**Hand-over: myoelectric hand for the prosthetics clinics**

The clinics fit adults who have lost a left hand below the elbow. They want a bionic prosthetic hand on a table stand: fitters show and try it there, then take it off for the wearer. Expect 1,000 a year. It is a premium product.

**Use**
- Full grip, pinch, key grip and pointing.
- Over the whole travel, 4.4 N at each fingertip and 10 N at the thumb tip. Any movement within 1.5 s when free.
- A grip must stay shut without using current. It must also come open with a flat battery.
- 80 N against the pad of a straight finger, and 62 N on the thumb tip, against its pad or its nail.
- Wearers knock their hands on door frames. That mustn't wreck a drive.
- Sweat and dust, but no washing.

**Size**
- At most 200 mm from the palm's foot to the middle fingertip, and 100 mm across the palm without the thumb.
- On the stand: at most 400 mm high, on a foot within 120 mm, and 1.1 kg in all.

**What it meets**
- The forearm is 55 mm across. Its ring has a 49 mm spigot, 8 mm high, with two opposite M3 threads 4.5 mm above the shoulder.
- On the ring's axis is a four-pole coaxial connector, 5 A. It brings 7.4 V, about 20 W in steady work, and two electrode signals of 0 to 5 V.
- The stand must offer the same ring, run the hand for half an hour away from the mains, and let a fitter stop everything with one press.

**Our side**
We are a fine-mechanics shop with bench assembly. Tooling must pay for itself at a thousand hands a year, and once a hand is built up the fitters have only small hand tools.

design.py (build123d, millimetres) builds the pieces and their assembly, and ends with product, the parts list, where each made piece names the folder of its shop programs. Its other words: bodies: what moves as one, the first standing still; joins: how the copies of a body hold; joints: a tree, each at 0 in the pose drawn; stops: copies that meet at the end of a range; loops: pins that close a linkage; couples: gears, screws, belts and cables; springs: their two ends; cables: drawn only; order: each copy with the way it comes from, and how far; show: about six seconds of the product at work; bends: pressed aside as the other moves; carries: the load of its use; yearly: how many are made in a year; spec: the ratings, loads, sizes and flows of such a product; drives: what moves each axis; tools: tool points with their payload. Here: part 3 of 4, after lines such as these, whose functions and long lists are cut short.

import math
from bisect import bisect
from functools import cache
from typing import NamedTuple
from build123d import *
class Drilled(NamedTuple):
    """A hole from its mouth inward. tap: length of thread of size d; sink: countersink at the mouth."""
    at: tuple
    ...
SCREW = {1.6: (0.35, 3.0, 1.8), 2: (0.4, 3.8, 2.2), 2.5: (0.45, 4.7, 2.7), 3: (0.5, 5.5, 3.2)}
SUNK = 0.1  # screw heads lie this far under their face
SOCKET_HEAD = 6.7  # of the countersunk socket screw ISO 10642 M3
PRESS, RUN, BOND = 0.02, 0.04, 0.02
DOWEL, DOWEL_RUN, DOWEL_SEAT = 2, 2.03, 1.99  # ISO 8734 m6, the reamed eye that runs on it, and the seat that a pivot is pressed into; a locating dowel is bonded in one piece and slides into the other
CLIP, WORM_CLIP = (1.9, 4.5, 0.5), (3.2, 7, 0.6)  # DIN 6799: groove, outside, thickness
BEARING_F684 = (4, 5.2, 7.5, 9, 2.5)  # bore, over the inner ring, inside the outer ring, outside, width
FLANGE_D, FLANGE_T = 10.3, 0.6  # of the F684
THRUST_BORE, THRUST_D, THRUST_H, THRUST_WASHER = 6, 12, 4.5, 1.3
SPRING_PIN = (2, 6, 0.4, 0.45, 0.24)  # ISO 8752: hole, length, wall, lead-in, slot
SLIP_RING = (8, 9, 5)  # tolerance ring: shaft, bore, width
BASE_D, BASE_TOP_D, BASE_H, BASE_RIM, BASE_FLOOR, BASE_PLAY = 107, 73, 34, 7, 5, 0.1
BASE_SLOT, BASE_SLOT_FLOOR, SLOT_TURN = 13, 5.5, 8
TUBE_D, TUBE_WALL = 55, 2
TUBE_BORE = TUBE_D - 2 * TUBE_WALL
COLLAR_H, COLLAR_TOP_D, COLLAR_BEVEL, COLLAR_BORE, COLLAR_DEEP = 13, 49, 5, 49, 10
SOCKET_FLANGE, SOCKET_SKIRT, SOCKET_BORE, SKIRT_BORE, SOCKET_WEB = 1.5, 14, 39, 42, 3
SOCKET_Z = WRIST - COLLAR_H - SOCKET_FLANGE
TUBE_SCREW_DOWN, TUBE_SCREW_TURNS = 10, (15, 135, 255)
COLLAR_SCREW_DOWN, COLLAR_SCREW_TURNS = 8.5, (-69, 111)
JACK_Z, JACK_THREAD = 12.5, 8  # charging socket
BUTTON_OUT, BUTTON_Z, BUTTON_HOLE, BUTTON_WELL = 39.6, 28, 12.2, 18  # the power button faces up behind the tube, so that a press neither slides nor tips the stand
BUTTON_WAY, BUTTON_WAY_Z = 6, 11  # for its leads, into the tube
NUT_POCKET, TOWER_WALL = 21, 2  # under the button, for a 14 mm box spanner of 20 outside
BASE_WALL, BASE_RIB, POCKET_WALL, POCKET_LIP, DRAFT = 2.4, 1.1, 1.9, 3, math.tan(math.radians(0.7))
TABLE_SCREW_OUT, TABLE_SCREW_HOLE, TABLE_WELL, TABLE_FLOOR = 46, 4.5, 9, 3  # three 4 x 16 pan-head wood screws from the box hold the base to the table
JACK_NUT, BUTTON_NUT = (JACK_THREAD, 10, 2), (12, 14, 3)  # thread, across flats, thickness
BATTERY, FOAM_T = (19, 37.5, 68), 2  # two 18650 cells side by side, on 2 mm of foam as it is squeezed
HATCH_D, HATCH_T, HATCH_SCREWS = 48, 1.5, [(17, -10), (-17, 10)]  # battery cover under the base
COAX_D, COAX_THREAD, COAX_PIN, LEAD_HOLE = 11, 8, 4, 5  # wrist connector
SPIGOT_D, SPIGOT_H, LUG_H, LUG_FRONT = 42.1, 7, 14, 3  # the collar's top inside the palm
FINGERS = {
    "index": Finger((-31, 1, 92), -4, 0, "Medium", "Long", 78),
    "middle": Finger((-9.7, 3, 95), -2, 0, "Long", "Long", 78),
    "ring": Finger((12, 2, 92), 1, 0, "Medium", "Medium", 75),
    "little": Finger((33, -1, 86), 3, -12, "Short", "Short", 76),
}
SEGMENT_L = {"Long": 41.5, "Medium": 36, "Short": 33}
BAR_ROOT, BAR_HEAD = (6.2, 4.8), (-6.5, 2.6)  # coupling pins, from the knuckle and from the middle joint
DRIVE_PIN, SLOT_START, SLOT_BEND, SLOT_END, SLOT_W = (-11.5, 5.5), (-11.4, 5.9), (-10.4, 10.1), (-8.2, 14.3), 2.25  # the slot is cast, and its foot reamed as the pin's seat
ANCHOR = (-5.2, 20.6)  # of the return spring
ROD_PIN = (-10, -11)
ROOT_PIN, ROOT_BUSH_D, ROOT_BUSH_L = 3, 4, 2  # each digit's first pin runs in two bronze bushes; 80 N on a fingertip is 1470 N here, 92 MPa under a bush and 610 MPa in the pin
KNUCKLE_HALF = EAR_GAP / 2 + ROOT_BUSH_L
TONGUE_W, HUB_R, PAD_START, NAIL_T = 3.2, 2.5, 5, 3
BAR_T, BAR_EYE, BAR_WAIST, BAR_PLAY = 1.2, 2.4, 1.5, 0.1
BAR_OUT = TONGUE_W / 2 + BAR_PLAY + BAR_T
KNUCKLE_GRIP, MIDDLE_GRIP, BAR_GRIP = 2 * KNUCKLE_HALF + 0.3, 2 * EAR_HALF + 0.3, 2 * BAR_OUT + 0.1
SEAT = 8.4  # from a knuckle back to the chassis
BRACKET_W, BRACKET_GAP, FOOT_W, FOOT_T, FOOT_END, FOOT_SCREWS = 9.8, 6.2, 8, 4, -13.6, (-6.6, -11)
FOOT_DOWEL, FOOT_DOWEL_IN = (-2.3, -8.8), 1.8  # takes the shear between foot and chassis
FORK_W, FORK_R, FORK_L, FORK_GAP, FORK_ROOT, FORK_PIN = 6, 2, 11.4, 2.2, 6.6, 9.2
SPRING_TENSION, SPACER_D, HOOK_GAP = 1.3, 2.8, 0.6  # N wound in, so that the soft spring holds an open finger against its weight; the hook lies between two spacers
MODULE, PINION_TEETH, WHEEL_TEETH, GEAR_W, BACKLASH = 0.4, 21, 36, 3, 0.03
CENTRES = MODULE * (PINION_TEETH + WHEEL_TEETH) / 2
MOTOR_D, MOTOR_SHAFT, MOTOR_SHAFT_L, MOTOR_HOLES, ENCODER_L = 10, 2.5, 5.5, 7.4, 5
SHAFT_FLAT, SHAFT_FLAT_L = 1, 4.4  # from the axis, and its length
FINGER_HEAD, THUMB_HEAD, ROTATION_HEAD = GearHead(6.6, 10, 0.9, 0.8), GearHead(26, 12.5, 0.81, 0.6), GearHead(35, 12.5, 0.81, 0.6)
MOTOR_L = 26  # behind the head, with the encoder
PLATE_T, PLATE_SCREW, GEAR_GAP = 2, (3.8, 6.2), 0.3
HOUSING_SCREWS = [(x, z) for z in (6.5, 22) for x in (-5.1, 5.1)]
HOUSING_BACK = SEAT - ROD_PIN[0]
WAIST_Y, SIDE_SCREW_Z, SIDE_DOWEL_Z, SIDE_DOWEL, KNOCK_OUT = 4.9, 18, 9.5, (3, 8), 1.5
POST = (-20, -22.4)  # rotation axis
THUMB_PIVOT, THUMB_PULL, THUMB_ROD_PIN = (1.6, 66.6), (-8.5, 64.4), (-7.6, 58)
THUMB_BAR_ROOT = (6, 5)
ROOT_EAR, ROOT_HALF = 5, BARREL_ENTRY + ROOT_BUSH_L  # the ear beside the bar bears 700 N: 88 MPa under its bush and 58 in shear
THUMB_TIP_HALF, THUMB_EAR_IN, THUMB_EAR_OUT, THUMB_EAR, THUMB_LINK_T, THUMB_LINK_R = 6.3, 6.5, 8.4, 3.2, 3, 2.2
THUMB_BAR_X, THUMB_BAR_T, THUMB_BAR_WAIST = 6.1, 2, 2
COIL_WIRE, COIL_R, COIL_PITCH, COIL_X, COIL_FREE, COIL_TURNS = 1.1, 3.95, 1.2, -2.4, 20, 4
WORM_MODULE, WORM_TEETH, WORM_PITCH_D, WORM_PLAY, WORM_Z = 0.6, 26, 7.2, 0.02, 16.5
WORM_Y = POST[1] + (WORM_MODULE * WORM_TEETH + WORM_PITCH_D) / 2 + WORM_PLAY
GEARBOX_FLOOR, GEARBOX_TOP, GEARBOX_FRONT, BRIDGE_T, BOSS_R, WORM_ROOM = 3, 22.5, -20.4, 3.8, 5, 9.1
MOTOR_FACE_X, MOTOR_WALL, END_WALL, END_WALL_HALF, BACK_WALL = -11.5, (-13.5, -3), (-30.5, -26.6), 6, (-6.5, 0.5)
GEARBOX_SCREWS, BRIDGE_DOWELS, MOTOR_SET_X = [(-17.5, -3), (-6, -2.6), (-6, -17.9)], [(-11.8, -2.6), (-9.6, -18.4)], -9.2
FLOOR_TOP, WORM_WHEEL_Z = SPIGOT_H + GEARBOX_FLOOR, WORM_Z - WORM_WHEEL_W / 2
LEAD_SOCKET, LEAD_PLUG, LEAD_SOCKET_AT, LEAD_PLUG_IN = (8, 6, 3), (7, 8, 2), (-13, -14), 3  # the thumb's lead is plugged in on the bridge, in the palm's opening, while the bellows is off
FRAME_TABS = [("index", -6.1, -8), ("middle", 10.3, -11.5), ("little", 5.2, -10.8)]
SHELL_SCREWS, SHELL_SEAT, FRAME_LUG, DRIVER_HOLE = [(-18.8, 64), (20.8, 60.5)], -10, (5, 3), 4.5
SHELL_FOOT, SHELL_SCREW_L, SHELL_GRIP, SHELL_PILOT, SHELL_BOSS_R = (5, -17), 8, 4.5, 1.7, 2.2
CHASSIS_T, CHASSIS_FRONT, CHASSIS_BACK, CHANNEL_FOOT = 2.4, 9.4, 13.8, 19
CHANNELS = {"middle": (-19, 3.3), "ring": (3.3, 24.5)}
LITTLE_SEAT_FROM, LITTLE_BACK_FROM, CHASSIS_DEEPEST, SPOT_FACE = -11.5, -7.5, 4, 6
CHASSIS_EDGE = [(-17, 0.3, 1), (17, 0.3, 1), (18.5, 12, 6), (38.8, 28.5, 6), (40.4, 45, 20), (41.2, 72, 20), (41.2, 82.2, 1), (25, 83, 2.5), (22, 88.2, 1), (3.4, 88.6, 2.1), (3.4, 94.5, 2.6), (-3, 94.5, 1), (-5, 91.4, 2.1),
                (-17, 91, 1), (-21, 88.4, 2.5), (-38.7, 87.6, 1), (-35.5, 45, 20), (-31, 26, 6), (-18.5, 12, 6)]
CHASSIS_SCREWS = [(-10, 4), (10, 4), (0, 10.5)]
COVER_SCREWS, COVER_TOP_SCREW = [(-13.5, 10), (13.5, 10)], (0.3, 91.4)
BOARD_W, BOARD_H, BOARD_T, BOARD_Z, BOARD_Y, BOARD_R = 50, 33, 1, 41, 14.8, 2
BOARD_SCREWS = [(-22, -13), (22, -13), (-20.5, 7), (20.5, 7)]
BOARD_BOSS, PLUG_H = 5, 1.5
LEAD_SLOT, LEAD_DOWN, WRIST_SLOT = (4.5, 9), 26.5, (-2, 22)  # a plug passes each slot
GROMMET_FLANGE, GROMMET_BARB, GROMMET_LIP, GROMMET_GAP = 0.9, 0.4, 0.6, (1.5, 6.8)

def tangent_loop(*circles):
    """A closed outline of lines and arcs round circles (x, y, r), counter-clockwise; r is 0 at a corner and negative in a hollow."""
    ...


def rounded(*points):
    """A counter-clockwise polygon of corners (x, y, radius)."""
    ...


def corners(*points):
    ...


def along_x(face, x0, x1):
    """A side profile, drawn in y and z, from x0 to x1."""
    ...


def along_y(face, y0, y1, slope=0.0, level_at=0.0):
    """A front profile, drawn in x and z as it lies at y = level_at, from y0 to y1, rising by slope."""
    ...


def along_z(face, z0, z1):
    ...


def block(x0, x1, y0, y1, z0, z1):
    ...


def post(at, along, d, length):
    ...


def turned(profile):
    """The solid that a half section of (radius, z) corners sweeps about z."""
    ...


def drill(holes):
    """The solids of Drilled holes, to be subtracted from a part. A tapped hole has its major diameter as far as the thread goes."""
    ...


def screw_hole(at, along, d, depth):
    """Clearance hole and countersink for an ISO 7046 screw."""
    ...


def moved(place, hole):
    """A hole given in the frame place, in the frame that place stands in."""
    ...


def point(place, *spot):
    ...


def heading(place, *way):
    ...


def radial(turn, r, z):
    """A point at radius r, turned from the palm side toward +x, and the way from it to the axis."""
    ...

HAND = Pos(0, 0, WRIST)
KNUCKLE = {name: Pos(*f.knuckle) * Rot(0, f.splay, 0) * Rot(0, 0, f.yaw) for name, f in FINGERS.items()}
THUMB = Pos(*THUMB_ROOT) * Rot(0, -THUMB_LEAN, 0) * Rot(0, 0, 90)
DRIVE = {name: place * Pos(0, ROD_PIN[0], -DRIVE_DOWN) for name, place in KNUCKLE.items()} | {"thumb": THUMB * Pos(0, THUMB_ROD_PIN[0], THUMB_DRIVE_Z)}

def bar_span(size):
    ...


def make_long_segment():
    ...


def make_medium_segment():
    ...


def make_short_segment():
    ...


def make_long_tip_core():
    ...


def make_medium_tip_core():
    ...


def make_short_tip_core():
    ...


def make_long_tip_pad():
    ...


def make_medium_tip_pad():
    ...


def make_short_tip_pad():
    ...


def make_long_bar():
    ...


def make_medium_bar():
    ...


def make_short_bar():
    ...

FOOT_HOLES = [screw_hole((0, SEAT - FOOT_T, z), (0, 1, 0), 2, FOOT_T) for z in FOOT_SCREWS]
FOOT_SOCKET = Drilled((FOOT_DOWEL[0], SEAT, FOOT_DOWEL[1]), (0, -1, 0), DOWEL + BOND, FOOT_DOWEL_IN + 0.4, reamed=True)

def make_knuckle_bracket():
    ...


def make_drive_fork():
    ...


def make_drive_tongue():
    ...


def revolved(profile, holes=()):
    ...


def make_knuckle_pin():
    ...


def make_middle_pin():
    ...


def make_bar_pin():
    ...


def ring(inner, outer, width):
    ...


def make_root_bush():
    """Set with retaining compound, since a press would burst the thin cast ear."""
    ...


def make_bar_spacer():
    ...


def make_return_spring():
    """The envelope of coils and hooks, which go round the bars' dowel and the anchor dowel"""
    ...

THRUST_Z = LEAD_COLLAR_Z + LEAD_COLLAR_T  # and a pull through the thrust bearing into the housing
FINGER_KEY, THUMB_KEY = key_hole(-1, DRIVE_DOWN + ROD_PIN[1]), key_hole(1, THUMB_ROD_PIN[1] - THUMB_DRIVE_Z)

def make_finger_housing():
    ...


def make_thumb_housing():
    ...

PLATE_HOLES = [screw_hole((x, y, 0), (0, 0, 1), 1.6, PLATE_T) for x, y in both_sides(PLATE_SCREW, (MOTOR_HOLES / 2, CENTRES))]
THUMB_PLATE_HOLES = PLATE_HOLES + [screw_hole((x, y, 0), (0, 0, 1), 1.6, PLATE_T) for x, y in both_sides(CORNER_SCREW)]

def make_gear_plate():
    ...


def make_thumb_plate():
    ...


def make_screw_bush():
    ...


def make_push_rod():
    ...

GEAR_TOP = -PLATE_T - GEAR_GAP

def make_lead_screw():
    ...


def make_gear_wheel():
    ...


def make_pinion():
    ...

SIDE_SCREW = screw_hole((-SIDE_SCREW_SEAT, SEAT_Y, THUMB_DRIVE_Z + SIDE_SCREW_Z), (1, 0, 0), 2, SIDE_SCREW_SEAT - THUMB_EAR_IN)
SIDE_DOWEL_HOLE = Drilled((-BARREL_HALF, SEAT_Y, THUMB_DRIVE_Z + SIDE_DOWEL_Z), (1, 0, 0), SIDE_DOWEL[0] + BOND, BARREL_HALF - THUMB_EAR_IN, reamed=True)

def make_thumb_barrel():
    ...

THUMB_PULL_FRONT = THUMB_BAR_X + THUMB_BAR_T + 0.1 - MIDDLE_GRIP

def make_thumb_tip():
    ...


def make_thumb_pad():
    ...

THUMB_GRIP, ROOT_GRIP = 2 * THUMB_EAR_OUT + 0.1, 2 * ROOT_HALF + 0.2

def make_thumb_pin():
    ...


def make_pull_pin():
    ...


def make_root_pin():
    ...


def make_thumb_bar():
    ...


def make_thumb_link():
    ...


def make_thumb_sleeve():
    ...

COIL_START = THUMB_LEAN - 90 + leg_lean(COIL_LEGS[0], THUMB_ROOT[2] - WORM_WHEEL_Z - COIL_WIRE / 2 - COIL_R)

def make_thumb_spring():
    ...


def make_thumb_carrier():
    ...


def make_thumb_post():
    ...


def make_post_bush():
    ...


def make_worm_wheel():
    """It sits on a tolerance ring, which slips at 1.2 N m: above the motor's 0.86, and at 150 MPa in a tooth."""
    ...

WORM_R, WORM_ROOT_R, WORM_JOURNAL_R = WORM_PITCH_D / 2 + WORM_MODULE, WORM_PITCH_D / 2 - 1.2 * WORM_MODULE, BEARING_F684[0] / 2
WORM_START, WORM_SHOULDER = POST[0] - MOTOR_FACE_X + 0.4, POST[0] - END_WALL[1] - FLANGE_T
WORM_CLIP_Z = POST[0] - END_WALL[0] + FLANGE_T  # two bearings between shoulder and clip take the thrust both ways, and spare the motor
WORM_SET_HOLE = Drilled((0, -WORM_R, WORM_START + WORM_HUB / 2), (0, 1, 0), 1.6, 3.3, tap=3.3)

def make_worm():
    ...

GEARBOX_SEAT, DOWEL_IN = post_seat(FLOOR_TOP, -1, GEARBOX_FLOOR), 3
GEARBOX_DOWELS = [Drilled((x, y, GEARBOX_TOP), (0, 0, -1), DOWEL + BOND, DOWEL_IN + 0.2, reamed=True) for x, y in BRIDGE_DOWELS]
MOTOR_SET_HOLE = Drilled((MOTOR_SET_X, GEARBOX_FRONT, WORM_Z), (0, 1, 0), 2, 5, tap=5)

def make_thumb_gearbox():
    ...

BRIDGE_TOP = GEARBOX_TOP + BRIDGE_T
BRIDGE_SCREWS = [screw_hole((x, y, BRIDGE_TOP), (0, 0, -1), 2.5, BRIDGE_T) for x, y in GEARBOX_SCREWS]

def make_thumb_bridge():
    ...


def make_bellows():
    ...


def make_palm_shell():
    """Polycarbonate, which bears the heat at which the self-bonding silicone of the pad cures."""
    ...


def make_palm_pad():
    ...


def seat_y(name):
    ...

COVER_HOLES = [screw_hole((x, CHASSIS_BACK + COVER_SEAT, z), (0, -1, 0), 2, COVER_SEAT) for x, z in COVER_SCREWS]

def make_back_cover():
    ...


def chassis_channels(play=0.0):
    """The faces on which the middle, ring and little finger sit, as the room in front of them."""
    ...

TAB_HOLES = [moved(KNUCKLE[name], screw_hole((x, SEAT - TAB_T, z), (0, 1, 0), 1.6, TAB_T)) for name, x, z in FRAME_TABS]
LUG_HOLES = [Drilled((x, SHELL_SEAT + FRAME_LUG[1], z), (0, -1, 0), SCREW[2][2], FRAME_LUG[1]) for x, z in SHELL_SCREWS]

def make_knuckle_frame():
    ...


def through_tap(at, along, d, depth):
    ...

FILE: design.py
def seat_holes(name):
    """Tapped holes for a finger's bracket and the frame's tab, the countersunk ones for its drive, and the seat of its dowel."""
    tapped = [(0, z, 2) for z in FOOT_SCREWS] + [(x, z, 1.6) for finger, x, z in FRAME_TABS if finger == name]
    return ([moved(KNUCKLE[name], through_tap((x, SEAT + CHASSIS_T, z), (0, -1, 0), d, CHASSIS_T)) for x, z, d in tapped],
            [moved(DRIVE[name], screw_hole((x, HOUSING_BACK + CHASSIS_T, z), (0, -1, 0), 2, CHASSIS_T)) for x, z in HOUSING_SCREWS],
            [moved(KNUCKLE[name], Drilled((FOOT_DOWEL[0], SEAT + CHASSIS_T, FOOT_DOWEL[1]), (0, -1, 0), DOWEL + BOND, CHASSIS_T, reamed=True))])


BOARD_SPOTS = [(x, BOARD_Z + z) for x, z in BOARD_SCREWS]
WRIST_HOLES = [screw_hole((x, CHASSIS_BACK, z), (0, -1, 0), 3, CHASSIS_BACK - CHASSIS_FRONT) for x, z in CHASSIS_SCREWS]
TOP_SCREW_SUNK = 0.4  # so that it goes two diameters into the cover
TOP_SCREW_HOLE = screw_hole((COVER_TOP_SCREW[0], seat_y("middle"), COVER_TOP_SCREW[1]), (0, 1, 0), 2, CHASSIS_T)._replace(sink=SCREW[2][1] + 2 * TOP_SCREW_SUNK)
CHASSIS_TAPS = [*(through_tap((x, BOARD_Y, z), (0, -1, 0), 2, BOARD_Y - CHASSIS_FRONT) for x, z in BOARD_SPOTS), *(through_tap((x, CHASSIS_BACK, z), (0, -1, 0), 2, CHASSIS_BACK - CHASSIS_FRONT) for x, z in COVER_SCREWS)]


DRIVER_HOLES = [Drilled((x, CHASSIS_BACK, z), (0, -1, 0), DRIVER_HOLE, CHASSIS_BACK - CHASSIS_FRONT) for x, z in SHELL_SCREWS]


def little_back():
    return KNUCKLE["little"] * block(LITTLE_BACK_FROM, 30, SEAT + CHASSIS_T, 40, -100, 40)


# Ways for the leads: on the chassis's back, with z pointing out of it and y along the slot
LEAD_WAYS = {name: place * Pos(0, SEAT + CHASSIS_T, -LEAD_DOWN) * Rot(-90, 0, 0) for name, place in KNUCKLE.items()} | {"wrist": Pos(WRIST_SLOT[0], CHASSIS_BACK, WRIST_SLOT[1]) * Rot(-90, 0, 90)}


def oval(size, grow=0.0):
    reach = (size[1] - size[0]) / 2
    return tangent_loop((0, -reach, size[0] / 2 + grow), (0, reach, size[0] / 2 + grow))


def grommet_outside():
    with BuildPart() as grommet:
        for grow, z0, z1 in ((GROMMET_FLANGE, 0, GROMMET_LIP), (0, -CHASSIS_T, 0), (GROMMET_BARB, -CHASSIS_T - GROMMET_LIP, -CHASSIS_T)):
            add(along_z(oval(LEAD_SLOT, grow), z0, z1))
    return grommet.part


def grommet_opening():
    """The gap that hugs the leads, and the slit by which they enter it."""
    foot = -CHASSIS_T - GROMMET_LIP
    with BuildPart() as opening:
        add([along_z(oval(GROMMET_GAP), foot, 20), block(-0.2, 0.2, 0, LEAD_SLOT[1], foot, 20)])
    return opening.part


def make_grommet():
    with BuildPart() as grommet:
        add(grommet_outside())
        add(grommet_opening(), mode=Mode.SUBTRACT)
    return grommet.part


def chassis_backs():
    """The room behind the index finger's seat, and behind the ring finger's side."""
    x0, x1 = CHANNELS["middle"]
    return [block(-60, x0 - CHASSIS_T, seat_y("index") + CHASSIS_T, 20, -10, 120), block(x1 + CHASSIS_T, 60, seat_y("ring") + CHASSIS_T, 20, CHANNEL_FOOT - CHASSIS_T, 120)]


def chassis_blank():
    """The chassis before the little finger's slanted faces and the holes."""
    with BuildPart() as chassis:
        add(along_y(rounded(*CHASSIS_EDGE), CHASSIS_DEEPEST, CHASSIS_BACK))
        add(chassis_channels()[:3] + chassis_backs(), mode=Mode.SUBTRACT)
        add([post((x, seat_y("middle"), z), (0, 1, 0), BOARD_BOSS, BOARD_Y - seat_y("middle")) for x, z in BOARD_SPOTS])
    return chassis.part


def make_chassis():
    with BuildPart() as chassis:
        add(chassis_blank())
        add([chassis_channels()[3], little_back()], mode=Mode.SUBTRACT)
        add([place * along_z(oval(LEAD_SLOT), -CHASSIS_T - 1, 1) for place in LEAD_WAYS.values()], mode=Mode.SUBTRACT)
        add([post(Vector(hole.at) - hole.along, -Vector(hole.along), SPOT_FACE, 3) for name in ("index", "little") for hole in seat_holes(name)[1]], mode=Mode.SUBTRACT)
        add(list(drill([*WRIST_HOLES, TOP_SCREW_HOLE, *DRIVER_HOLES, *CHASSIS_TAPS, *(hole for name in FINGERS for holes in seat_holes(name) for hole in holes)])), mode=Mode.SUBTRACT)
    return chassis.part


def make_control_board():
    with BuildPart() as board:
        with BuildSketch():
            RectangleRounded(BOARD_W, BOARD_H, BOARD_R)
            with Locations(*BOARD_SCREWS):
                Circle(SCREW[2][2] / 2, mode=Mode.SUBTRACT)
        extrude(amount=BOARD_T)
    return board.part


# ---- Wrist and stand

COLLAR_WEB = COLLAR_DEEP - COLLAR_H
COLLAR_PROFILE = [(0, COLLAR_WEB), (COLLAR_BORE / 2, COLLAR_WEB), (COLLAR_BORE / 2, 0.5 - COLLAR_H), (COLLAR_BORE / 2 + 0.5, -COLLAR_H), (TUBE_D / 2 - 0.4, -COLLAR_H), (TUBE_D / 2, 0.4 - COLLAR_H),
                  (TUBE_D / 2, -COLLAR_BEVEL), (COLLAR_TOP_D / 2, 0), (SPIGOT_D / 2, 0), (SPIGOT_D / 2, LUG_H), (0, LUG_H)]
COAX_SEAT = [Drilled((0, 0, COLLAR_WEB), (0, 0, 1), COAX_THREAD, 8, tap=6), Drilled((0, 0, COLLAR_WEB), (0, 0, 1), LEAD_HOLE, LUG_H - COLLAR_WEB)]
COLLAR_SUNK = 0.25  # so that the heads lie within the collar's curve
COLLAR_SCREWS = [screw_hole(*radial(turn, TUBE_D / 2, -COLLAR_SCREW_DOWN), 3, (TUBE_D - COLLAR_BORE) / 2 + 1)._replace(sink=SOCKET_HEAD + 2 * COLLAR_SUNK) for turn in COLLAR_SCREW_TURNS]
COLLAR_HOLES = [*COLLAR_SCREWS, *(Drilled((x, y, SPIGOT_H), (0, 0, -1), 2.5, 7.6, tap=6.6) for x, y in GEARBOX_SCREWS),
                *(Drilled((x, CHASSIS_FRONT, z), (0, -1, 0), 3, 8, tap=8 if z > SPIGOT_H else 6.8) for x, z in CHASSIS_SCREWS)]
FOOT_SCREW_Z = SPIGOT_H + SHELL_GRIP - SHELL_SCREW_L
FOOT_SCREW_HOLE = Drilled((*SHELL_FOOT, FOOT_SCREW_Z), (0, 0, 1), SCREW[2][2], SPIGOT_H - FOOT_SCREW_Z)
FOOT_SCREW_WELL = Drilled((*SHELL_FOOT, COLLAR_WEB), (0, 0, 1), DRIVER_HOLE, FOOT_SCREW_Z - COLLAR_WEB)


def make_wrist_collar():
    with BuildPart() as collar:
        add(turned(COLLAR_PROFILE))
        add([block(-30, 30, CHASSIS_FRONT, 30, 0, 20), block(-30, 30, -30, LUG_FRONT, SPIGOT_H, 20)], mode=Mode.SUBTRACT)
        add(list(drill([*COAX_SEAT, *COLLAR_HOLES, FOOT_SCREW_HOLE, FOOT_SCREW_WELL])), mode=Mode.SUBTRACT)
    return collar.part


SOCKET_TOP = SOCKET_FLANGE + COLLAR_DEEP - 2.1
SOCKET_PROFILE = [(0, SOCKET_TOP - SOCKET_WEB), (SOCKET_BORE / 2, SOCKET_TOP - SOCKET_WEB), (SOCKET_BORE / 2, -2), (SKIRT_BORE / 2, -2), (SKIRT_BORE / 2, -SOCKET_SKIRT), (TUBE_BORE / 2 - 0.9, -SOCKET_SKIRT),
                  (TUBE_BORE / 2 - 0.1, 0.8 - SOCKET_SKIRT), (TUBE_BORE / 2 - 0.1, 0), (TUBE_D / 2 - 0.3, 0), (TUBE_D / 2 - 0.3, SOCKET_FLANGE), (COLLAR_BORE / 2 - 0.04, SOCKET_FLANGE),
                  (COLLAR_BORE / 2 - 0.04, SOCKET_TOP - 0.6), (COLLAR_BORE / 2 - 0.64, SOCKET_TOP), (0, SOCKET_TOP)]
SOCKET_THREAD = through_tap((0, 0, SOCKET_TOP), (0, 0, -1), COAX_THREAD, SOCKET_WEB)
SOCKET_HOLES = [*(through_tap(*radial(turn, COLLAR_BORE / 2, SOCKET_FLANGE + COLLAR_H - COLLAR_SCREW_DOWN), 3, 5.6) for turn in COLLAR_SCREW_TURNS),
                *(through_tap(*radial(turn, TUBE_BORE / 2, -TUBE_SCREW_DOWN), 3, 5) for turn in TUBE_SCREW_TURNS)]


def make_wrist_socket():
    return revolved(SOCKET_PROFILE, [SOCKET_THREAD, *SOCKET_HOLES])


TUBE_L, JACK_TURN, BUTTON_TURN = SOCKET_Z - BASE_FLOOR, SLOT_TURN - 90, SLOT_TURN + 180
BUTTON_AT = Rot(0, 0, BUTTON_TURN) * Pos(0, -BUTTON_OUT, BUTTON_Z)
TUBE_SCREWS = [screw_hole(*radial(turn, TUBE_D / 2, TUBE_L - TUBE_SCREW_DOWN), 3, TUBE_WALL + 1) for turn in TUBE_SCREW_TURNS]
TUBE_HOLES = [*TUBE_SCREWS, Drilled(*radial(JACK_TURN, TUBE_D / 2, JACK_Z - BASE_FLOOR), JACK_THREAD + 0.2, 4), Drilled(*radial(BUTTON_TURN, TUBE_D / 2, BUTTON_WAY_Z - BASE_FLOOR), BUTTON_WAY, 4)]


def make_stand_tube():
    return revolved([(TUBE_BORE / 2, 0), (TUBE_D / 2, 0), (TUBE_D / 2, TUBE_L), (TUBE_BORE / 2, TUBE_L)], TUBE_HOLES)


def flared(half, z0, z1):
    """A section across x that is 2 x half wide at z0 and widens upward by the draft."""
    more = (z1 - z0) * DRAFT
    return corners((-half, z0), (half, z0), (half + more, z1), (-half - more, z1))


HATCH_Z = BASE_FLOOR - BASE_WALL  # underside of the base's floor
BATTERY_TOP = HATCH_Z + FOAM_T + BATTERY[2]
HATCH_HOLES = [screw_hole((x, y, 0), (0, 0, 1), 2, HATCH_T) for x, y in HATCH_SCREWS]


def pocket_body(wall, foot):
    """The battery's pocket, from the height foot to the lip that the foam presses the battery against."""
    top = BATTERY_TOP + wall
    return Solid.make_loft([(Pos(0, 0, z) * oval(BATTERY[:2], 0.3 + wall + (top - z) * DRAFT)).outer_wire() for z in (foot, top)], ruled=True)


def button_cone(d, z0, z1, widening):
    """About the button's axis, d across at the height z0; widening is positive where it opens with the distance from there, and counts twice the draft."""
    return BUTTON_AT * turned([(0, z0 - BUTTON_Z), (d / 2, z0 - BUTTON_Z), (d / 2 + widening * abs(z1 - z0) * 2 * DRAFT, z1 - BUTTON_Z), (0, z1 - BUTTON_Z)])


def table_cones(d, z0, z1):
    """About the axes of the table's screws, d across at the height z0 and widening upward by the draft."""
    cone = turned([(0, z0), (d / 2, z0), (d / 2 + (z1 - z0) * DRAFT, z1), (0, z1)])
    return [Rot(0, 0, SLOT_TURN + 120 * k) * Pos(0, -TABLE_SCREW_OUT, 0) * cone for k in range(3)]


def base_hollow():
    """What the mould's core takes from below; it leaves the ribs, the walls of the plug's slot and the button's well."""
    socket, rim = (TUBE_D + BASE_PLAY) / 2 + BASE_WALL, BASE_D / 2 - 3.3
    side = tangent_loop((0, -1, 0), (rim, -1, 0), (rim - 2.1, BASE_RIM - 1.8, 2), (BASE_TOP_D / 2 - 3.2, BASE_H - BASE_WALL - 1, 1), (socket + 1.3, BASE_H - BASE_WALL - 1, 1), (socket - 2, HATCH_Z + 2, -2), (0, HATCH_Z, 0))
    with BuildPart() as hollow:
        revolve(Plane.XZ * side, Axis.Z)
        add(Rot(0, 0, SLOT_TURN) * along_x(flared(BASE_SLOT / 2 + BASE_WALL, HATCH_Z + 0.5, BASE_H), -BASE_D, -20), mode=Mode.SUBTRACT)
        add([Rot(0, 0, SLOT_TURN + 60 * k) * along_x(flared(BASE_RIB / 2, BASE_FLOOR + 1, BASE_H), -BASE_D, -20) for k in range(1, 6)], mode=Mode.SUBTRACT)
        add(button_cone(BUTTON_WELL + 2 * BASE_WALL, BUTTON_Z - BASE_WALL, BASE_H, -1), mode=Mode.SUBTRACT)
        add(table_cones(TABLE_WELL + 2 * BASE_WALL, -2, BASE_H), mode=Mode.SUBTRACT)
        add([button_cone(NUT_POCKET, BUTTON_Z - BASE_WALL, -1, 0.5), button_cone(BUTTON_HOLE, BUTTON_Z, BUTTON_Z - BASE_WALL, 0),
             Rot(0, 0, BUTTON_TURN) * along_y(tangent_loop((0, -BUTTON_WAY, BUTTON_WAY / 2 + 0.4), (0, BUTTON_WAY_Z, BUTTON_WAY / 2)), -BUTTON_OUT, 0.6 - TUBE_D / 2)])
        add([pocket_body(0, 0), along_z(oval(BATTERY[:2], -POCKET_LIP), BATTERY_TOP - 1, BATTERY_TOP + POCKET_WALL), *(post((x, y, 0), (0, 0, 1), 1.6, HATCH_Z + 5.4) for x, y in HATCH_SCREWS)])
    return hollow.part


def base_outside():
    bore = (TUBE_D + BASE_PLAY) / 2
    mouth = bore + (BASE_H - BASE_FLOOR) * DRAFT
    with BuildPart() as base:
        with BuildSketch(Plane.XZ):
            add(tangent_loop((0, 0, 0), (BASE_D / 2 - 2.2, 0, 0), (BASE_D / 2 - 3.5, BASE_RIM - 2, 3.5), (BASE_TOP_D / 2 - 1.5, BASE_H - 2, 2), (mouth + 0.8, BASE_H, 0), (mouth, BASE_H - 0.8, 0), (bore, BASE_FLOOR, 0), (0, BASE_FLOOR, 0)))
        revolve(axis=Axis.Z)
        add(Rot(0, 0, SLOT_TURN) * along_x(flared(BASE_SLOT / 2, BASE_SLOT_FLOOR, BASE_H + 1), -BASE_D, -20), mode=Mode.SUBTRACT)
        add([pocket_body(POCKET_WALL, BASE_FLOOR), *(Solid.make_cone(2.4, 2.3, 4.4, Plane((x, y, BASE_FLOOR))) for x, y in HATCH_SCREWS)])
        add(button_cone(NUT_POCKET + 2 * TOWER_WALL, BUTTON_Z, BASE_RIM - 1, 0.5) - Solid.make_cone(bore + 0.5, mouth + 0.5, BASE_H - BASE_FLOOR, Plane.XY.offset(BASE_FLOOR)))
        add(button_cone(BUTTON_WELL, BUTTON_Z, BASE_H + 1, 1), mode=Mode.SUBTRACT)
        add([*table_cones(TABLE_WELL, TABLE_FLOOR, BASE_H + 1), *table_cones(TABLE_SCREW_HOLE, -1, TABLE_FLOOR + 1)], mode=Mode.SUBTRACT)
    return base.part


def make_stand_base():
    with BuildPart() as base:
        add(base_outside())
        add(base_hollow(), mode=Mode.SUBTRACT)
    return base.part


def make_battery_cover():
    with BuildPart() as cover:
        with BuildSketch():
            Circle(HATCH_D / 2)
        extrude(amount=HATCH_T)
        add(list(drill(HATCH_HOLES)), mode=Mode.SUBTRACT)
    return cover.part


# ---- Bought parts

def countersunk(d, length):
    """ISO 7046 with its cross recess; the head's top is z = 0."""
    head, r = SCREW[d][1] / 2, d / 2
    with BuildPart() as screw:
        add(turned([(0, 0), (0, -length), (r - 0.2, -length), (r, 0.2 - length), (r, r - head), (head, 0)]))
        for turn in (0, 90):
            add(Rot(0, 0, turn) * along_x(corners((-0.1 * d, -0.5 * d), (0.1 * d, -0.5 * d), (0.55 * d, 0.1), (-0.55 * d, 0.1)), -0.11 * d, 0.11 * d), mode=Mode.SUBTRACT)
    return screw.part


def countersunk_socket(d, length):
    """ISO 10642; the head's top is z = 0."""
    head, r = SOCKET_HEAD / 2, d / 2
    with BuildPart() as screw:
        add(turned([(0, 0), (0, -length), (r - 0.3, -length), (r, 0.3 - length), (r, r - head), (head, 0)]))
        with BuildSketch():
            RegularPolygon(d / 3, 6, major_radius=False)
        extrude(amount=-d / 2, mode=Mode.SUBTRACT)
    return screw.part


def pan_head(d, length, head, high, tip):
    with BuildPart() as screw:
        add(turned([(0, high), (0, -length), (tip / 2, -length), (d / 2, (d - tip) - length), (d / 2, 0), (head / 2, 0), (head / 2, high / 2), (0.3 * head, high)]))
        with Locations((0, 0, high)):
            Box(d, 0.2 * d, high, mode=Mode.SUBTRACT)
            Box(0.2 * d, d, high, mode=Mode.SUBTRACT)
    return screw.part


def dowel(d, length):
    return revolved([(0, 0), (d / 2 - 0.2, 0), (d / 2, 0.2), (d / 2, length - 0.2), (d / 2 - 0.2, length), (0, length)])


def make_spring_pin():
    """As it sits in its hole; its slot faces +x, in the line of the load."""
    d, length, wall, lead, slot = SPRING_PIN
    r = d / 2
    with BuildPart() as pin:
        add(turned([(r - wall, 0), (r - wall / 2, 0), (r, lead), (r, length - lead), (r - wall / 2, length), (r - wall, length)]))
        add(block(0, d, -slot / 2, slot / 2, 0, length), mode=Mode.SUBTRACT)
    return pin.part


def set_screw(d, length):
    with BuildPart() as screw:
        add(turned([(0, 0), (0, -length), (0.375 * d, -length), (d / 2, d / 8 - length), (d / 2, 0)]))
        with BuildSketch():
            RegularPolygon(0.22 * d, 6, major_radius=False)
        extrude(amount=-0.4 * length, mode=Mode.SUBTRACT)
    return screw.part


def e_clip(groove, outside, thickness):
    with BuildPart() as clip:
        with BuildSketch():
            Circle(outside / 2)
            Circle(groove / 2, mode=Mode.SUBTRACT)
            Polygon((0, -0.42 * groove), (outside / 2, -0.58 * groove), (outside / 2, 0.58 * groove), (0, 0.42 * groove), align=None, mode=Mode.SUBTRACT)
        extrude(amount=thickness)
    return clip.part


def bearing_rings():
    """The F684's inner ring, and its outer ring with the balls' cage; the flange stands on z = 0."""
    bore, over, inside, outside, width = BEARING_F684
    cage = over / 2 + 0.05
    return ring(bore, over, width), revolved([(inside / 2, 0), (FLANGE_D / 2, 0), (FLANGE_D / 2, FLANGE_T), (outside / 2, FLANGE_T), (outside / 2, width), (inside / 2, width),
                                              (inside / 2, width - 0.3), (cage, width - 0.3), (cage, 0.3), (inside / 2, 0.3)])


def make_slip_ring():
    """The envelope of its waves, which press on hub and wheel."""
    return ring(SLIP_RING[0] - PRESS, SLIP_RING[1] + PRESS, SLIP_RING[2])


def thrust_washers():
    """The shaft's washer with the ring of balls, and the housing's washer."""
    r0, r1, top = THRUST_BORE / 2, THRUST_D / 2, THRUST_H - THRUST_WASHER
    balls = [(r1 - 0.4, THRUST_WASHER), (r1 - 0.4, top), (r0 + 0.4, top), (r0 + 0.4, THRUST_WASHER)]
    return revolved([(r0, 0), (r1 - 0.1, 0), (r1 - 0.1, THRUST_WASHER), *balls, (r0, THRUST_WASHER)]), revolved([(r0 + 0.1, top), (r1, top), (r1, THRUST_H), (r0 + 0.1, THRUST_H)])


MOTOR_TAPS = [Drilled((side * MOTOR_HOLES / 2, 0, 0), (0, 0, 1), 1.6, 3.4, tap=3.4) for side in (-1, 1)]


def gear_motor(gear_head):
    """Planetary head, coreless motor and encoder; the face is z = 0 and the shaft points to -z."""
    r, head, top, bore = MOTOR_D / 2, gear_head.length, gear_head.length + MOTOR_L, MOTOR_SHAFT / 2 + 0.03
    return revolved([(0, 3), (bore, 3), (bore, 0), (r - 0.2, 0), (r, 0.2), (r, head), (r - 0.1, head), (r - 0.1, top - ENCODER_L), (r - 0.3, top - ENCODER_L), (r - 0.3, top - 0.5), (r - 0.8, top), (0, top)], MOTOR_TAPS)


def make_motor_shaft():
    with BuildPart() as shaft:
        add(turned([(0, -MOTOR_SHAFT_L), (MOTOR_SHAFT / 2 - 0.2, -MOTOR_SHAFT_L), (MOTOR_SHAFT / 2, 0.2 - MOTOR_SHAFT_L), (MOTOR_SHAFT / 2, 2.95), (0, 2.95)]))
        add(block(SHAFT_FLAT, 5, -5, 5, -MOTOR_SHAFT_L, SHAFT_FLAT_L - MOTOR_SHAFT_L), mode=Mode.SUBTRACT)
    return shaft.part


def make_wrist_plug():
    return revolved([(0, -8), (COAX_PIN / 2 - 0.5, -8), (COAX_PIN / 2, -7.5), (COAX_PIN / 2, -1), (COAX_D / 2, -1), (COAX_D / 2, 0), (COAX_THREAD / 2, 0), (COAX_THREAD / 2, 4.4), (1.5, 4.4), (1.5, 6.5), (0, 6.5)])


def make_wrist_jack():
    bore = COAX_PIN / 2 + 0.02
    return revolved([(0, -12), (3, -12), (3, -6), (COAX_THREAD / 2, -6), (COAX_THREAD / 2, 0), (COAX_D / 2, 0), (COAX_D / 2, 1), (bore, 1), (bore, -7), (0, -7)])


def lead_connector():
    """The socket and the plug in it, which comes from -y and is a light push fit; a rib keys the plug."""
    (w, deep, high), (plug_w, plug_l, plug_h) = LEAD_SOCKET, LEAD_PLUG
    end, low = LEAD_PLUG_IN - deep / 2, (high - plug_h) / 2
    rib = block(1, 2, end - plug_l, end, low, low + plug_h + 0.25)
    body, room = (block(-half, half, end - plug_l, end, low, low + plug_h) for half in (plug_w / 2, plug_w / 2 - PRESS))
    with BuildPart() as plug:
        add([body, rib])
    with BuildPart() as socket:
        Box(w, deep, high, align=(Align.CENTER, Align.CENTER, Align.MIN))
        add([room, rib], mode=Mode.SUBTRACT)
    return socket.part, plug.part


def make_battery():
    with BuildPart() as pack:
        with BuildSketch():
            SlotOverall(BATTERY[1], BATTERY[0], rotation=90)
        extrude(amount=BATTERY[2])
        fillet(pack.edges().group_by(Axis.Z)[-1], 1.5)
    return pack.part


def make_foam_pad():
    with BuildPart() as pad:
        Box(15, 25, FOAM_T, align=(Align.CENTER, Align.CENTER, Align.MIN))
    return pad.part


def make_charging_socket():
    """The waist in its bore is the spring contact, which holds the plug."""
    return revolved([(0, -13), (3.25, -13), (3.25, -8), (JACK_THREAD / 2, -8), (JACK_THREAD / 2, 0), (5, 0), (5, 2), (2.8, 2), (2.8, -3), (2.74, -3.5), (2.74, -5.5), (2.8, -6), (2.8, -7), (0, -7)])


def make_charging_plug():
    return revolved([(0, -6.9), (2.75, -6.9), (2.75, 2), (4.2, 2), (4.2, 12), (2.6, 19), (0, 19)])


def make_power_button():
    return revolved([(0, -23), (2.5, -23), (2.5, -18), (5, -18), (5, -12), (6, -12), (6, 0), (7, 0), (7, 0.7), (6.2, 1.5), (4.5, 1.5), (4.5, 1.8), (0, 1.8)])


def panel_nut(d, flats, thick):
    with BuildPart() as nut:
        with BuildSketch():
            RegularPolygon(flats / 2, 6, major_radius=False, rotation=30)
            Circle(d / 2, mode=Mode.SUBTRACT)
        extrude(amount=-thick)
    return nut.part


# ---- Where each copy stands, by the job that it does

def across(place, spot, x):
    """For a piece built along z that lies across a link, from x toward +x."""
    return place * Pos(x, *spot) * Rot(0, 90, 0)


def spanning(place, a, b, x):
    """For a flat link built along x that joins the spots a and b."""
    return place * Plane((x, *a), x_dir=(0, b[0] - a[0], b[1] - a[1]), z_dir=(1, 0, 0)).location


def toward(place, a, b):
    return place * Plane((0, *a), x_dir=(1, 0, 0), z_dir=(0, b[0] - a[0], b[1] - a[1])).location


def in_hole(place, hole, sunk=SUNK):
    return place * Plane(Vector(hole.at) + Vector(hole.along) * sunk, z_dir=-Vector(hole.along)).location


PLACES = {}


def stand(piece, job, place):
    PLACES.setdefault(piece, {})[job] = place


def copy(piece, job=""):
    return f"{piece}-{list(PLACES[piece]).index(job) + 1}"


def doing(*jobs):
    """All copies with one of these jobs; a job that several share is (job, number)."""
    return [copy(piece, job) for piece, places in PLACES.items() for job in places if (job[0] if isinstance(job, tuple) else job) in jobs]


def screws(piece, job, place, holes, sunk=SUNK):
    for k, hole in enumerate(holes):
        stand(piece, (job, k), in_hole(place, hole, sunk))


def clipped_pin(piece, job, place, spot, head, grip):
    """A headed pin whose head bears at x = head, with its clip; a negative grip runs toward -x."""
    at = across(place, spot, head) * Rot(180 * (grip < 0), 0, 0)
    stand(piece, job, at)
    stand("Clip", job + " clip", at * Pos(0, 0, abs(grip) + 0.025))


def root_bushes(name, place, half):
    for side, x in (("near", -half), ("far", half - ROOT_BUSH_L)):
        stand("Root bush", f"{name} {side} bush", across(place, (0, 0), x))


def bearing(job, place):
    for part in ("inner", "outer"):
        stand(f"Bearing F684 {part}", f"{job} {part}", place)


for name, finger in FINGERS.items():
    at, length = HAND * KNUCKLE[name], SEGMENT_L[finger.segment]
    tip, link = at * Pos(0, 0, length), toward(at, DRIVE_PIN, [2 * d - r for d, r in zip(DRIVE_PIN, ROD_PIN)])
    stand("Knuckle bracket", f"{name} bracket", at)
    stand(f"{finger.segment} segment", f"{name} segment", at)
    stand(f"{finger.tip} tip core", f"{name} tip", tip)
    stand(f"{finger.tip} tip pad", f"{name} pad", tip)
    for side, x in (("near", -BAR_OUT), ("far", BAR_OUT - BAR_T)):
        stand(f"{finger.segment} bar", f"{name} {side} bar", spanning(at, *bar_span(finger.segment), x))
    clipped_pin("Knuckle pin", f"{name} knuckle pin", at, (0, 0), KNUCKLE_GRIP / 2, -KNUCKLE_GRIP)
    root_bushes(name, at, KNUCKLE_HALF)
    outward = math.copysign(MIDDLE_GRIP, finger.knuckle[0])  # the middle joints' pins come out toward the nearer edge of the hand
    clipped_pin("Middle pin", f"{name} middle pin", tip, (0, 0), outward / 2, -outward)
    clipped_pin("Bar pin", f"{name} bar pin", tip, BAR_HEAD, BAR_GRIP / 2, -BAR_GRIP)
    stand("Dowel 2x10", f"{name} bar dowel", across(at, BAR_ROOT, -5))
    for side, x in (("near", -TONGUE_W / 2), ("far", HOOK_GAP / 2)):
        stand("Bar spacer", f"{name} {side} spacer", across(at, BAR_ROOT, x))
    stand("Dowel 2x12", f"{name} anchor", across(at, ANCHOR, -6))
    stand("Return spring", f"{name} spring", toward(at, BAR_ROOT, ANCHOR) * Pos(0, 0, -DOWEL / 2))
    stand("Drive fork", f"{name} fork", link)
    stand("Drive tongue", f"{name} tongue", link)
    stand("Dowel 2x12", f"{name} drive pin", across(at, DRIVE_PIN, -6))
    stand("Spring pin", f"{name} fork pin", across(link, (0, -FORK_PIN), -SPRING_PIN[1] / 2))
    stand("Dowel 2x6", f"{name} rod pin", across(at, ROD_PIN, -3))
    stand("Push rod", f"{name} rod", at * Pos(0, *ROD_PIN))
    screws("Bracket screw", f"{name} bracket screws", at, FOOT_HOLES)
    stand("Dowel 2x4", f"{name} foot dowel", in_hole(at, FOOT_SOCKET, FOOT_DOWEL_IN))
    screws("Screw M2x5", f"{name} housing screws", HAND, seat_holes(name)[1])

THUMB_AT = HAND * THUMB
stand("Push rod", "thumb rod", THUMB_AT * Pos(0, *THUMB_ROD_PIN) * Rot(0, 0, 180))
for name, place in DRIVE.items():
    at = HAND * place
    stand("Thumb housing" if name == "thumb" else "Finger housing", f"{name} housing", at)
    stand("Dowel 2x6", f"{name} key", in_hole(at, THUMB_KEY if name == "thumb" else FINGER_KEY, 7))
    stand("Lead screw", f"{name} lead screw", at)
    stand("Screw bush", f"{name} bush", at)
    for washer in ("shaft washer", "housing washer"):
        stand(f"Thrust bearing {washer}", f"{name} {washer}", at * Pos(0, 0, THRUST_Z))
    stand("Thumb plate" if name == "thumb" else "Gear plate", f"{name} plate", at * Pos(0, 0, -PLATE_T))
    screws("Screw M1.6x5", f"{name} plate screws", at * Pos(0, 0, -PLATE_T), THUMB_PLATE_HOLES if name == "thumb" else PLATE_HOLES)
    stand("Thumb motor" if name == "thumb" else "Finger motor", f"{name} motor", at * Pos(0, CENTRES, 0))
    stand("Thumb motor shaft" if name == "thumb" else "Finger motor shaft", f"{name} shaft", at * Pos(0, CENTRES, 0) * Rot(0, 0, 90))
    stand("Pinion", f"{name} pinion", at * Pos(0, CENTRES, GEAR_TOP - GEAR_W) * Rot(0, 0, 90))
    stand("Gear wheel", f"{name} wheel", at * Pos(0, 0, GEAR_TOP - GEAR_W) * Rot(0, 0, 90))

for piece in ("Thumb barrel", "Thumb tip", "Thumb pad", "Thumb sleeve"):
    stand(piece, piece.lower(), THUMB_AT)
stand("Thumb bar", "thumb bar", spanning(THUMB_AT, THUMB_BAR_ROOT, THUMB_PULL, THUMB_BAR_X))
stand("Thumb link", "thumb link", spanning(THUMB_AT, THUMB_ROD_PIN, THUMB_PULL, -THUMB_LINK_T / 2))
stand("Dowel 2x6", "thumb rod pin", across(THUMB_AT, THUMB_ROD_PIN, -3))

clipped_pin("Thumb pin", "thumb tip pin", THUMB_AT, THUMB_PIVOT, -THUMB_GRIP / 2, THUMB_GRIP)
clipped_pin("Root pin", "thumb root pin", THUMB_AT, (0, 0), -ROOT_GRIP / 2, ROOT_GRIP)
root_bushes("thumb", THUMB_AT, ROOT_HALF)
clipped_pin("Pull pin", "thumb pull pin", THUMB_AT, THUMB_PULL, THUMB_PULL_FRONT, MIDDLE_GRIP)
clipped_pin("Bar pin", "thumb bar pin", THUMB_AT, THUMB_BAR_ROOT, THUMB_BAR_X + THUMB_BAR_T + 0.1, -BAR_GRIP)
screws("Screw M2x8", "side screw", THUMB_AT, [SIDE_SCREW])
stand("Dowel 3x8", "side dowel", in_hole(THUMB_AT, SIDE_DOWEL_HOLE, SIDE_DOWEL[1]))
COIL_AT = THUMB_AT * Pos(COIL_X, 0, 0) * Rot(COIL_START, 0, 0) * Plane((0, 0, 0), x_dir=(0, 1, 0), z_dir=(-1, 0, 0)).location
stand("Thumb spring", "thumb spring", COIL_AT)

WORM_AT = HAND * Plane((POST[0], WORM_Y, WORM_Z), x_dir=(0, 1, 0), z_dir=(-1, 0, 0)).location
ROTATION_MOTOR_AT = HAND * Plane((MOTOR_FACE_X, WORM_Y, WORM_Z), x_dir=(0, 0, 1), z_dir=(1, 0, 0)).location
for piece in ("Thumb carrier", "Thumb gearbox", "Thumb bridge", "Bellows", "Chassis", "Knuckle frame", "Palm shell", "Palm pad", "Back cover", "Wrist collar"):
    stand(piece, piece.lower(), HAND)
stand("Thumb post", "post", HAND * Pos(*POST, 0))
stand("Worm wheel", "worm wheel", HAND * Pos(*POST, WORM_WHEEL_Z) * Rot(0, 0, 90))
stand("Slip ring", "slip ring", HAND * Pos(*POST, WORM_WHEEL_Z))
stand("Worm", "worm", WORM_AT)
stand("Rotation motor", "rotation motor", ROTATION_MOTOR_AT)
stand("Rotation motor shaft", "rotation shaft", ROTATION_MOTOR_AT)
stand("Post bush", "low bush", HAND * Pos(*POST, FLOOR_TOP))
stand("Post bush", "high bush", HAND * Pos(*POST, GEARBOX_TOP) * Rot(180, 0, 0))
for k, hole in enumerate(GEARBOX_DOWELS):
    stand("Dowel 2x6", ("bridge dowels", k), in_hole(HAND, hole, DOWEL_IN))
bearing("worm", WORM_AT * Pos(0, 0, WORM_SHOULDER))
bearing("worm end", WORM_AT * Pos(0, 0, WORM_CLIP_Z) * Rot(180, 0, 0))
stand("Worm clip", "worm clip", WORM_AT * Pos(0, 0, WORM_CLIP_Z + 0.025))
for piece in ("Lead socket", "Lead plug"):
    stand(piece, piece.lower(), HAND * Pos(*LEAD_SOCKET_AT, BRIDGE_TOP))
stand("Set screw M1.6x2", "worm set screw", in_hole(WORM_AT, WORM_SET_HOLE, WORM_R - SHAFT_FLAT - 2))
stand("Set screw M2x3", "motor set screw", in_hole(HAND, MOTOR_SET_HOLE, WORM_Y - MOTOR_D / 2 - 3 - GEARBOX_FRONT))
screws("Screw M2.5x25", "gearbox screws", HAND, BRIDGE_SCREWS)
screws("Screw M1.6x4", "frame screws", HAND, TAB_HOLES)
screws("Shell screw", "shell screws", HAND, [*LUG_HOLES, FOOT_SCREW_HOLE], 0)
screws("Screw M2x6", "cover screws", HAND, COVER_HOLES)
screws("Cover screw", "cover top screw", HAND, [TOP_SCREW_HOLE], TOP_SCREW_SUNK)
screws("Screw M3x10", "wrist screws", HAND, WRIST_HOLES)
screws("Screw M3x8", "collar screws", HAND, COLLAR_SCREWS, COLLAR_SUNK)
stand("Control board", "board", HAND * Plane((0, BOARD_Y, BOARD_Z), x_dir=(-1, 0, 0), z_dir=(0, 1, 0)).location)
screws("Board screw", "board screws", HAND, CHASSIS_TAPS[:4], -BOARD_T)
for name, place in LEAD_WAYS.items():
    stand("Grommet", ("grommets", name), HAND * place)
stand("Wrist plug", "wrist plug", HAND * Pos(0, 0, COLLAR_WEB))

TUBE_AT = Pos(0, 0, BASE_FLOOR)
JACK_AT = in_hole(TUBE_AT, TUBE_HOLES[-2], 0)
stand("Stand base", "base", Location())
stand("Stand tube", "tube", TUBE_AT)
stand("Battery", "battery", Pos(0, 0, HATCH_Z + FOAM_T))
stand("Foam pad", "foam", Pos(0, 0, HATCH_Z))
stand("Battery cover", "battery cover", Pos(0, 0, HATCH_Z - HATCH_T))
screws("Cover screw", "battery cover screws", Pos(0, 0, HATCH_Z - HATCH_T), HATCH_HOLES)
stand("Wrist socket", "socket", Pos(0, 0, SOCKET_Z))
stand("Wrist jack", "wrist jack", Pos(0, 0, SOCKET_Z + SOCKET_TOP))
stand("Charging socket", "charging socket", JACK_AT)
stand("Charging plug", "charging plug", JACK_AT)
stand("Power button", "button", BUTTON_AT)
stand("Socket nut", "socket nut", Rot(0, 0, JACK_TURN) * Pos(0, -math.sqrt(TUBE_BORE ** 2 - JACK_NUT[1] ** 2) / 2, JACK_Z) * Rot(90, 0, 0))
stand("Button nut", "button nut", BUTTON_AT * Pos(0, 0, -BASE_WALL))
screws("Screw M3x6", "tube screws", TUBE_AT, TUBE_SCREWS)


def copies(piece, shape):
    return [place * shape for place in PLACES[piece].values()]


if __name__ == "__main__":
    assembly = Compound(children=[
        *copies("Stand base", make_stand_base()),  # Stand base
        *copies("Stand tube", make_stand_tube()),  # Stand tube
        *copies("Wrist socket", make_wrist_socket()),  # Wrist socket
        *copies("Wrist collar", make_wrist_collar()),  # Wrist collar
        *copies("Chassis", make_chassis()),  # Chassis
        *copies("Knuckle frame", make_knuckle_frame()),  # Knuckle frame
        *copies("Palm shell", make_palm_shell()),  # Palm shell
        *copies("Palm pad", make_palm_pad()),  # Palm pad
        *copies("Back cover", make_back_cover()),  # Back cover
        *copies("Control board", make_control_board()),  # Control board
        *copies("Knuckle bracket", make_knuckle_bracket()),  # Knuckle bracket
        *copies("Long segment", make_long_segment()),  # Long segment
        *copies("Medium segment", make_medium_segment()),  # Medium segment
        *copies("Short segment", make_short_segment()),  # Short segment
        *copies("Long tip core", make_long_tip_core()),  # Long tip core
        *copies("Medium tip core", make_medium_tip_core()),  # Medium tip core
        *copies("Short tip core", make_short_tip_core()),  # Short tip core
        *copies("Long tip pad", make_long_tip_pad()),  # Long tip pad
        *copies("Medium tip pad", make_medium_tip_pad()),  # Medium tip pad
        *copies("Short tip pad", make_short_tip_pad()),  # Short tip pad
        *copies("Long bar", make_long_bar()),  # Long bar
        *copies("Medium bar", make_medium_bar()),  # Medium bar
        *copies("Short bar", make_short_bar()),  # Short bar
        *copies("Knuckle pin", make_knuckle_pin()),  # Knuckle pin
        *copies("Middle pin", make_middle_pin()),  # Middle pin
        *copies("Bar pin", make_bar_pin()),  # Bar pin
        *copies("Root pin", make_root_pin()),  # Root pin
        *copies("Root bush", make_root_bush()),  # Root bush
        *copies("Thumb pin", make_thumb_pin()),  # Thumb pin
        *copies("Pull pin", make_pull_pin()),  # Pull pin
        *copies("Bar spacer", make_bar_spacer()),  # Bar spacer
        *copies("Return spring", make_return_spring()),  # Return spring
        *copies("Drive fork", make_drive_fork()),  # Drive fork
        *copies("Drive tongue", make_drive_tongue()),  # Drive tongue
        *copies("Push rod", make_push_rod()),  # Push rod
        *copies("Lead screw", make_lead_screw()),  # Lead screw
        *copies("Gear wheel", make_gear_wheel()),  # Gear wheel
        *copies("Pinion", make_pinion()),  # Pinion
        *copies("Gear plate", make_gear_plate()),  # Gear plate
        *copies("Thumb plate", make_thumb_plate()),  # Thumb plate
        *copies("Screw bush", make_screw_bush()),  # Screw bush
        *copies("Finger housing", make_finger_housing()),  # Finger housing
        *copies("Thumb housing", make_thumb_housing()),  # Thumb housing
        *copies("Thumb barrel", make_thumb_barrel()),  # Thumb barrel
        *copies("Thumb tip", make_thumb_tip()),  # Thumb tip
        *copies("Thumb pad", make_thumb_pad()),  # Thumb pad
        *copies("Thumb bar", make_thumb_bar()),  # Thumb bar
        *copies("Thumb link", make_thumb_link()),  # Thumb link
        *copies("Thumb spring", make_thumb_spring()),  # Thumb spring
        *copies("Thumb sleeve", make_thumb_sleeve()),  # Thumb sleeve
        *copies("Bellows", make_bellows()),  # Bellows
        *copies("Thumb carrier", make_thumb_carrier()),  # Thumb carrier
        *copies("Thumb post", make_thumb_post()),  # Thumb post
        *copies("Post bush", make_post_bush()),  # Post bush
        *copies("Worm wheel", make_worm_wheel()),  # Worm wheel
        *copies("Worm", make_worm()),  # Worm
        *copies("Thumb gearbox", make_thumb_gearbox()),  # Thumb gearbox
        *copies("Thumb bridge", make_thumb_bridge()),  # Thumb bridge
        *copies("Grommet", make_grommet()),  # Grommet
        *copies("Battery cover", make_battery_cover()),  # Battery cover
        *copies("Finger motor", gear_motor(FINGER_HEAD)),  # Finger motor
        *copies("Finger motor shaft", make_motor_shaft()),  # Finger motor shaft
        *copies("Thumb motor", gear_motor(THUMB_HEAD)),  # Thumb motor
        *copies("Thumb motor shaft", make_motor_shaft()),  # Thumb motor shaft
        *copies("Rotation motor", gear_motor(ROTATION_HEAD)),  # Rotation motor
        *copies("Rotation motor shaft", make_motor_shaft()),  # Rotation motor shaft
        *copies("Slip ring", make_slip_ring()),  # Slip ring
        *copies("Bearing F684 inner", bearing_rings()[0]),  # Bearing F684 inner
        *copies("Bearing F684 outer", bearing_rings()[1]),  # Bearing F684 outer
        *copies("Thrust bearing shaft washer", thrust_washers()[0]),  # Thrust bearing shaft washer
        *copies("Thrust bearing housing washer", thrust_washers()[1]),  # Thrust bearing housing washer
        *copies("Dowel 2x4", dowel(2, 4)),  # Dowel 2x4
        *copies("Dowel 2x6", dowel(2, 6)),  # Dowel 2x6
        *copies("Dowel 2x10", dowel(2, 10)),  # Dowel 2x10
        *copies("Dowel 2x12", dowel(2, 12)),  # Dowel 2x12
        *copies("Dowel 3x8", dowel(*SIDE_DOWEL)),  # Dowel 3x8
        *copies("Spring pin", make_spring_pin()),  # Spring pin
        *copies("Screw M1.6x4", countersunk(1.6, 4)),  # Screw M1.6x4
        *copies("Screw M1.6x5", countersunk(1.6, 5)),  # Screw M1.6x5
        *copies("Screw M2x5", countersunk(2, 5)),  # Screw M2x5
        *copies("Screw M2x6", countersunk(2, 6)),  # Screw M2x6
        *copies("Screw M2x8", countersunk(2, 8)),  # Screw M2x8
        *copies("Screw M2.5x25", countersunk(2.5, 25)),  # Screw M2.5x25
        *copies("Screw M3x6", countersunk(3, 6)),  # Screw M3x6
        *copies("Screw M3x8", countersunk_socket(3, 8)),  # Screw M3x8
        *copies("Screw M3x10", countersunk(3, 10)),  # Screw M3x10
        *copies("Bracket screw", countersunk(2, 6)),  # Bracket screw
        *copies("Cover screw", countersunk(2, 6)),  # Cover screw
        *copies("Shell screw", pan_head(2, SHELL_SCREW_L, 4, 1.6, 1.5)),  # Shell screw
        *copies("Board screw", pan_head(2, 4, 4, 1.6, 1.7)),  # Board screw
        *copies("Set screw M1.6x2", set_screw(1.6, 2)),  # Set screw M1.6x2
        *copies("Set screw M2x3", set_screw(2, 3)),  # Set screw M2x3
        *copies("Clip", e_clip(*CLIP)),  # Clip
        *copies("Worm clip", e_clip(*WORM_CLIP)),  # Worm clip
        *copies("Lead socket", lead_connector()[0]),  # Lead socket
        *copies("Lead plug", lead_connector()[1]),  # Lead plug
        *copies("Wrist plug", make_wrist_plug()),  # Wrist plug
        *copies("Wrist jack", make_wrist_jack()),  # Wrist jack
        *copies("Battery", make_battery()),  # Battery
        *copies("Foam pad", make_foam_pad()),  # Foam pad
        *copies("Charging socket", make_charging_socket()),  # Charging socket
        *copies("Charging plug", make_charging_plug()),  # Charging plug
        *copies("Power button", make_power_button()),  # Power button
        *copies("Socket nut", panel_nut(*JACK_NUT)),  # Socket nut
        *copies("Button nut", panel_nut(*BUTTON_NUT)),  # Button nut
    ])


# ---- Motion

def swung(spot, degrees, about=(0, 0)):
    c, s, y, z = math.cos(math.radians(degrees)), math.sin(math.radians(degrees)), spot[0] - about[0], spot[1] - about[1]
    return about[0] + y * c - z * s, about[1] + y * s + z * c


def bearing_of(a, b):
    return math.degrees(math.atan2(b[1] - a[1], b[0] - a[0]))


def change(a, b):
    return (b - a + 180) % 360 - 180


def four_bar(root, pivot, head, travel):
    """How far the tip turns on its segment, and the bar on its root, when the segment has turned by travel; and where the bar's head then lies on the segment."""
    seen = swung(root, -travel)
    bar, arm, span = math.dist(root, head), math.dist(pivot, head), math.dist(pivot, seen)
    now = bearing_of(pivot, seen) - math.degrees(math.acos((arm ** 2 + span ** 2 - bar ** 2) / (2 * arm * span)))
    turn = change(bearing_of(pivot, head), now)
    there = swung(head, turn, pivot)
    return turn, change(bearing_of(root, head), bearing_of(root, swung(there, travel))), there


def stroke(rod_pin, pulled, there):
    """How far a rod draws in when the pin that it pulls has gone there."""
    return rod_pin[1] - there[1] + math.sqrt(math.dist(rod_pin, pulled) ** 2 - (there[0] - rod_pin[0]) ** 2)


def hinge(name, on, moves, place, spot, axis=(1, 0, 0), reach=None):
    return {"name": name, "type": "hinge", "on": on, "moves": moves, "at": point(place, *spot), "axis": heading(place, *axis)} | ({"range": reach} if reach else {})


def about(end):
    """The range of a joint that a linkage moves from 0 to end."""
    return sorted((0, round(end, 2)))


def loop(first, second, place, spot):
    return {"between": [first, second], "at": point(place, 0, *spot), "axis": heading(place, 1, 0, 0)}


def one(job):
    return doing(job)[0]


def of(name, *jobs):
    return doing(*(f"{name} {job}" for job in jobs))


def put(copies_, place=Location(), way=(0, 0, 1), travel=20):
    return {"put": copies_, "from": heading(place, *way), "travel": travel}


def fit(*jobs, way=(0, 0, 1), travel=12):
    """One step for each copy of these jobs, which comes along its own axis."""
    return [put([copy(piece, job)], place, way, travel) for piece, places in PLACES.items() for job, place in places.items() if copy(piece, job) in doing(*jobs)]


def pinned(job, travel=20):
    return [*fit(job, way=(0, 0, -1), travel=travel), *fit(job + " clip", way=(-1, 0, 0), travel=4)]


def join(how, name, *pairs):
    return [[one(f"{name} {a}".strip()), one(f"{name} {b}".strip()), how] for a, b in pairs]


bodies, joints, loops, couples, stops, joins, springs, drives, order = {"frame": []}, [], [], [], [], [], [], [], []
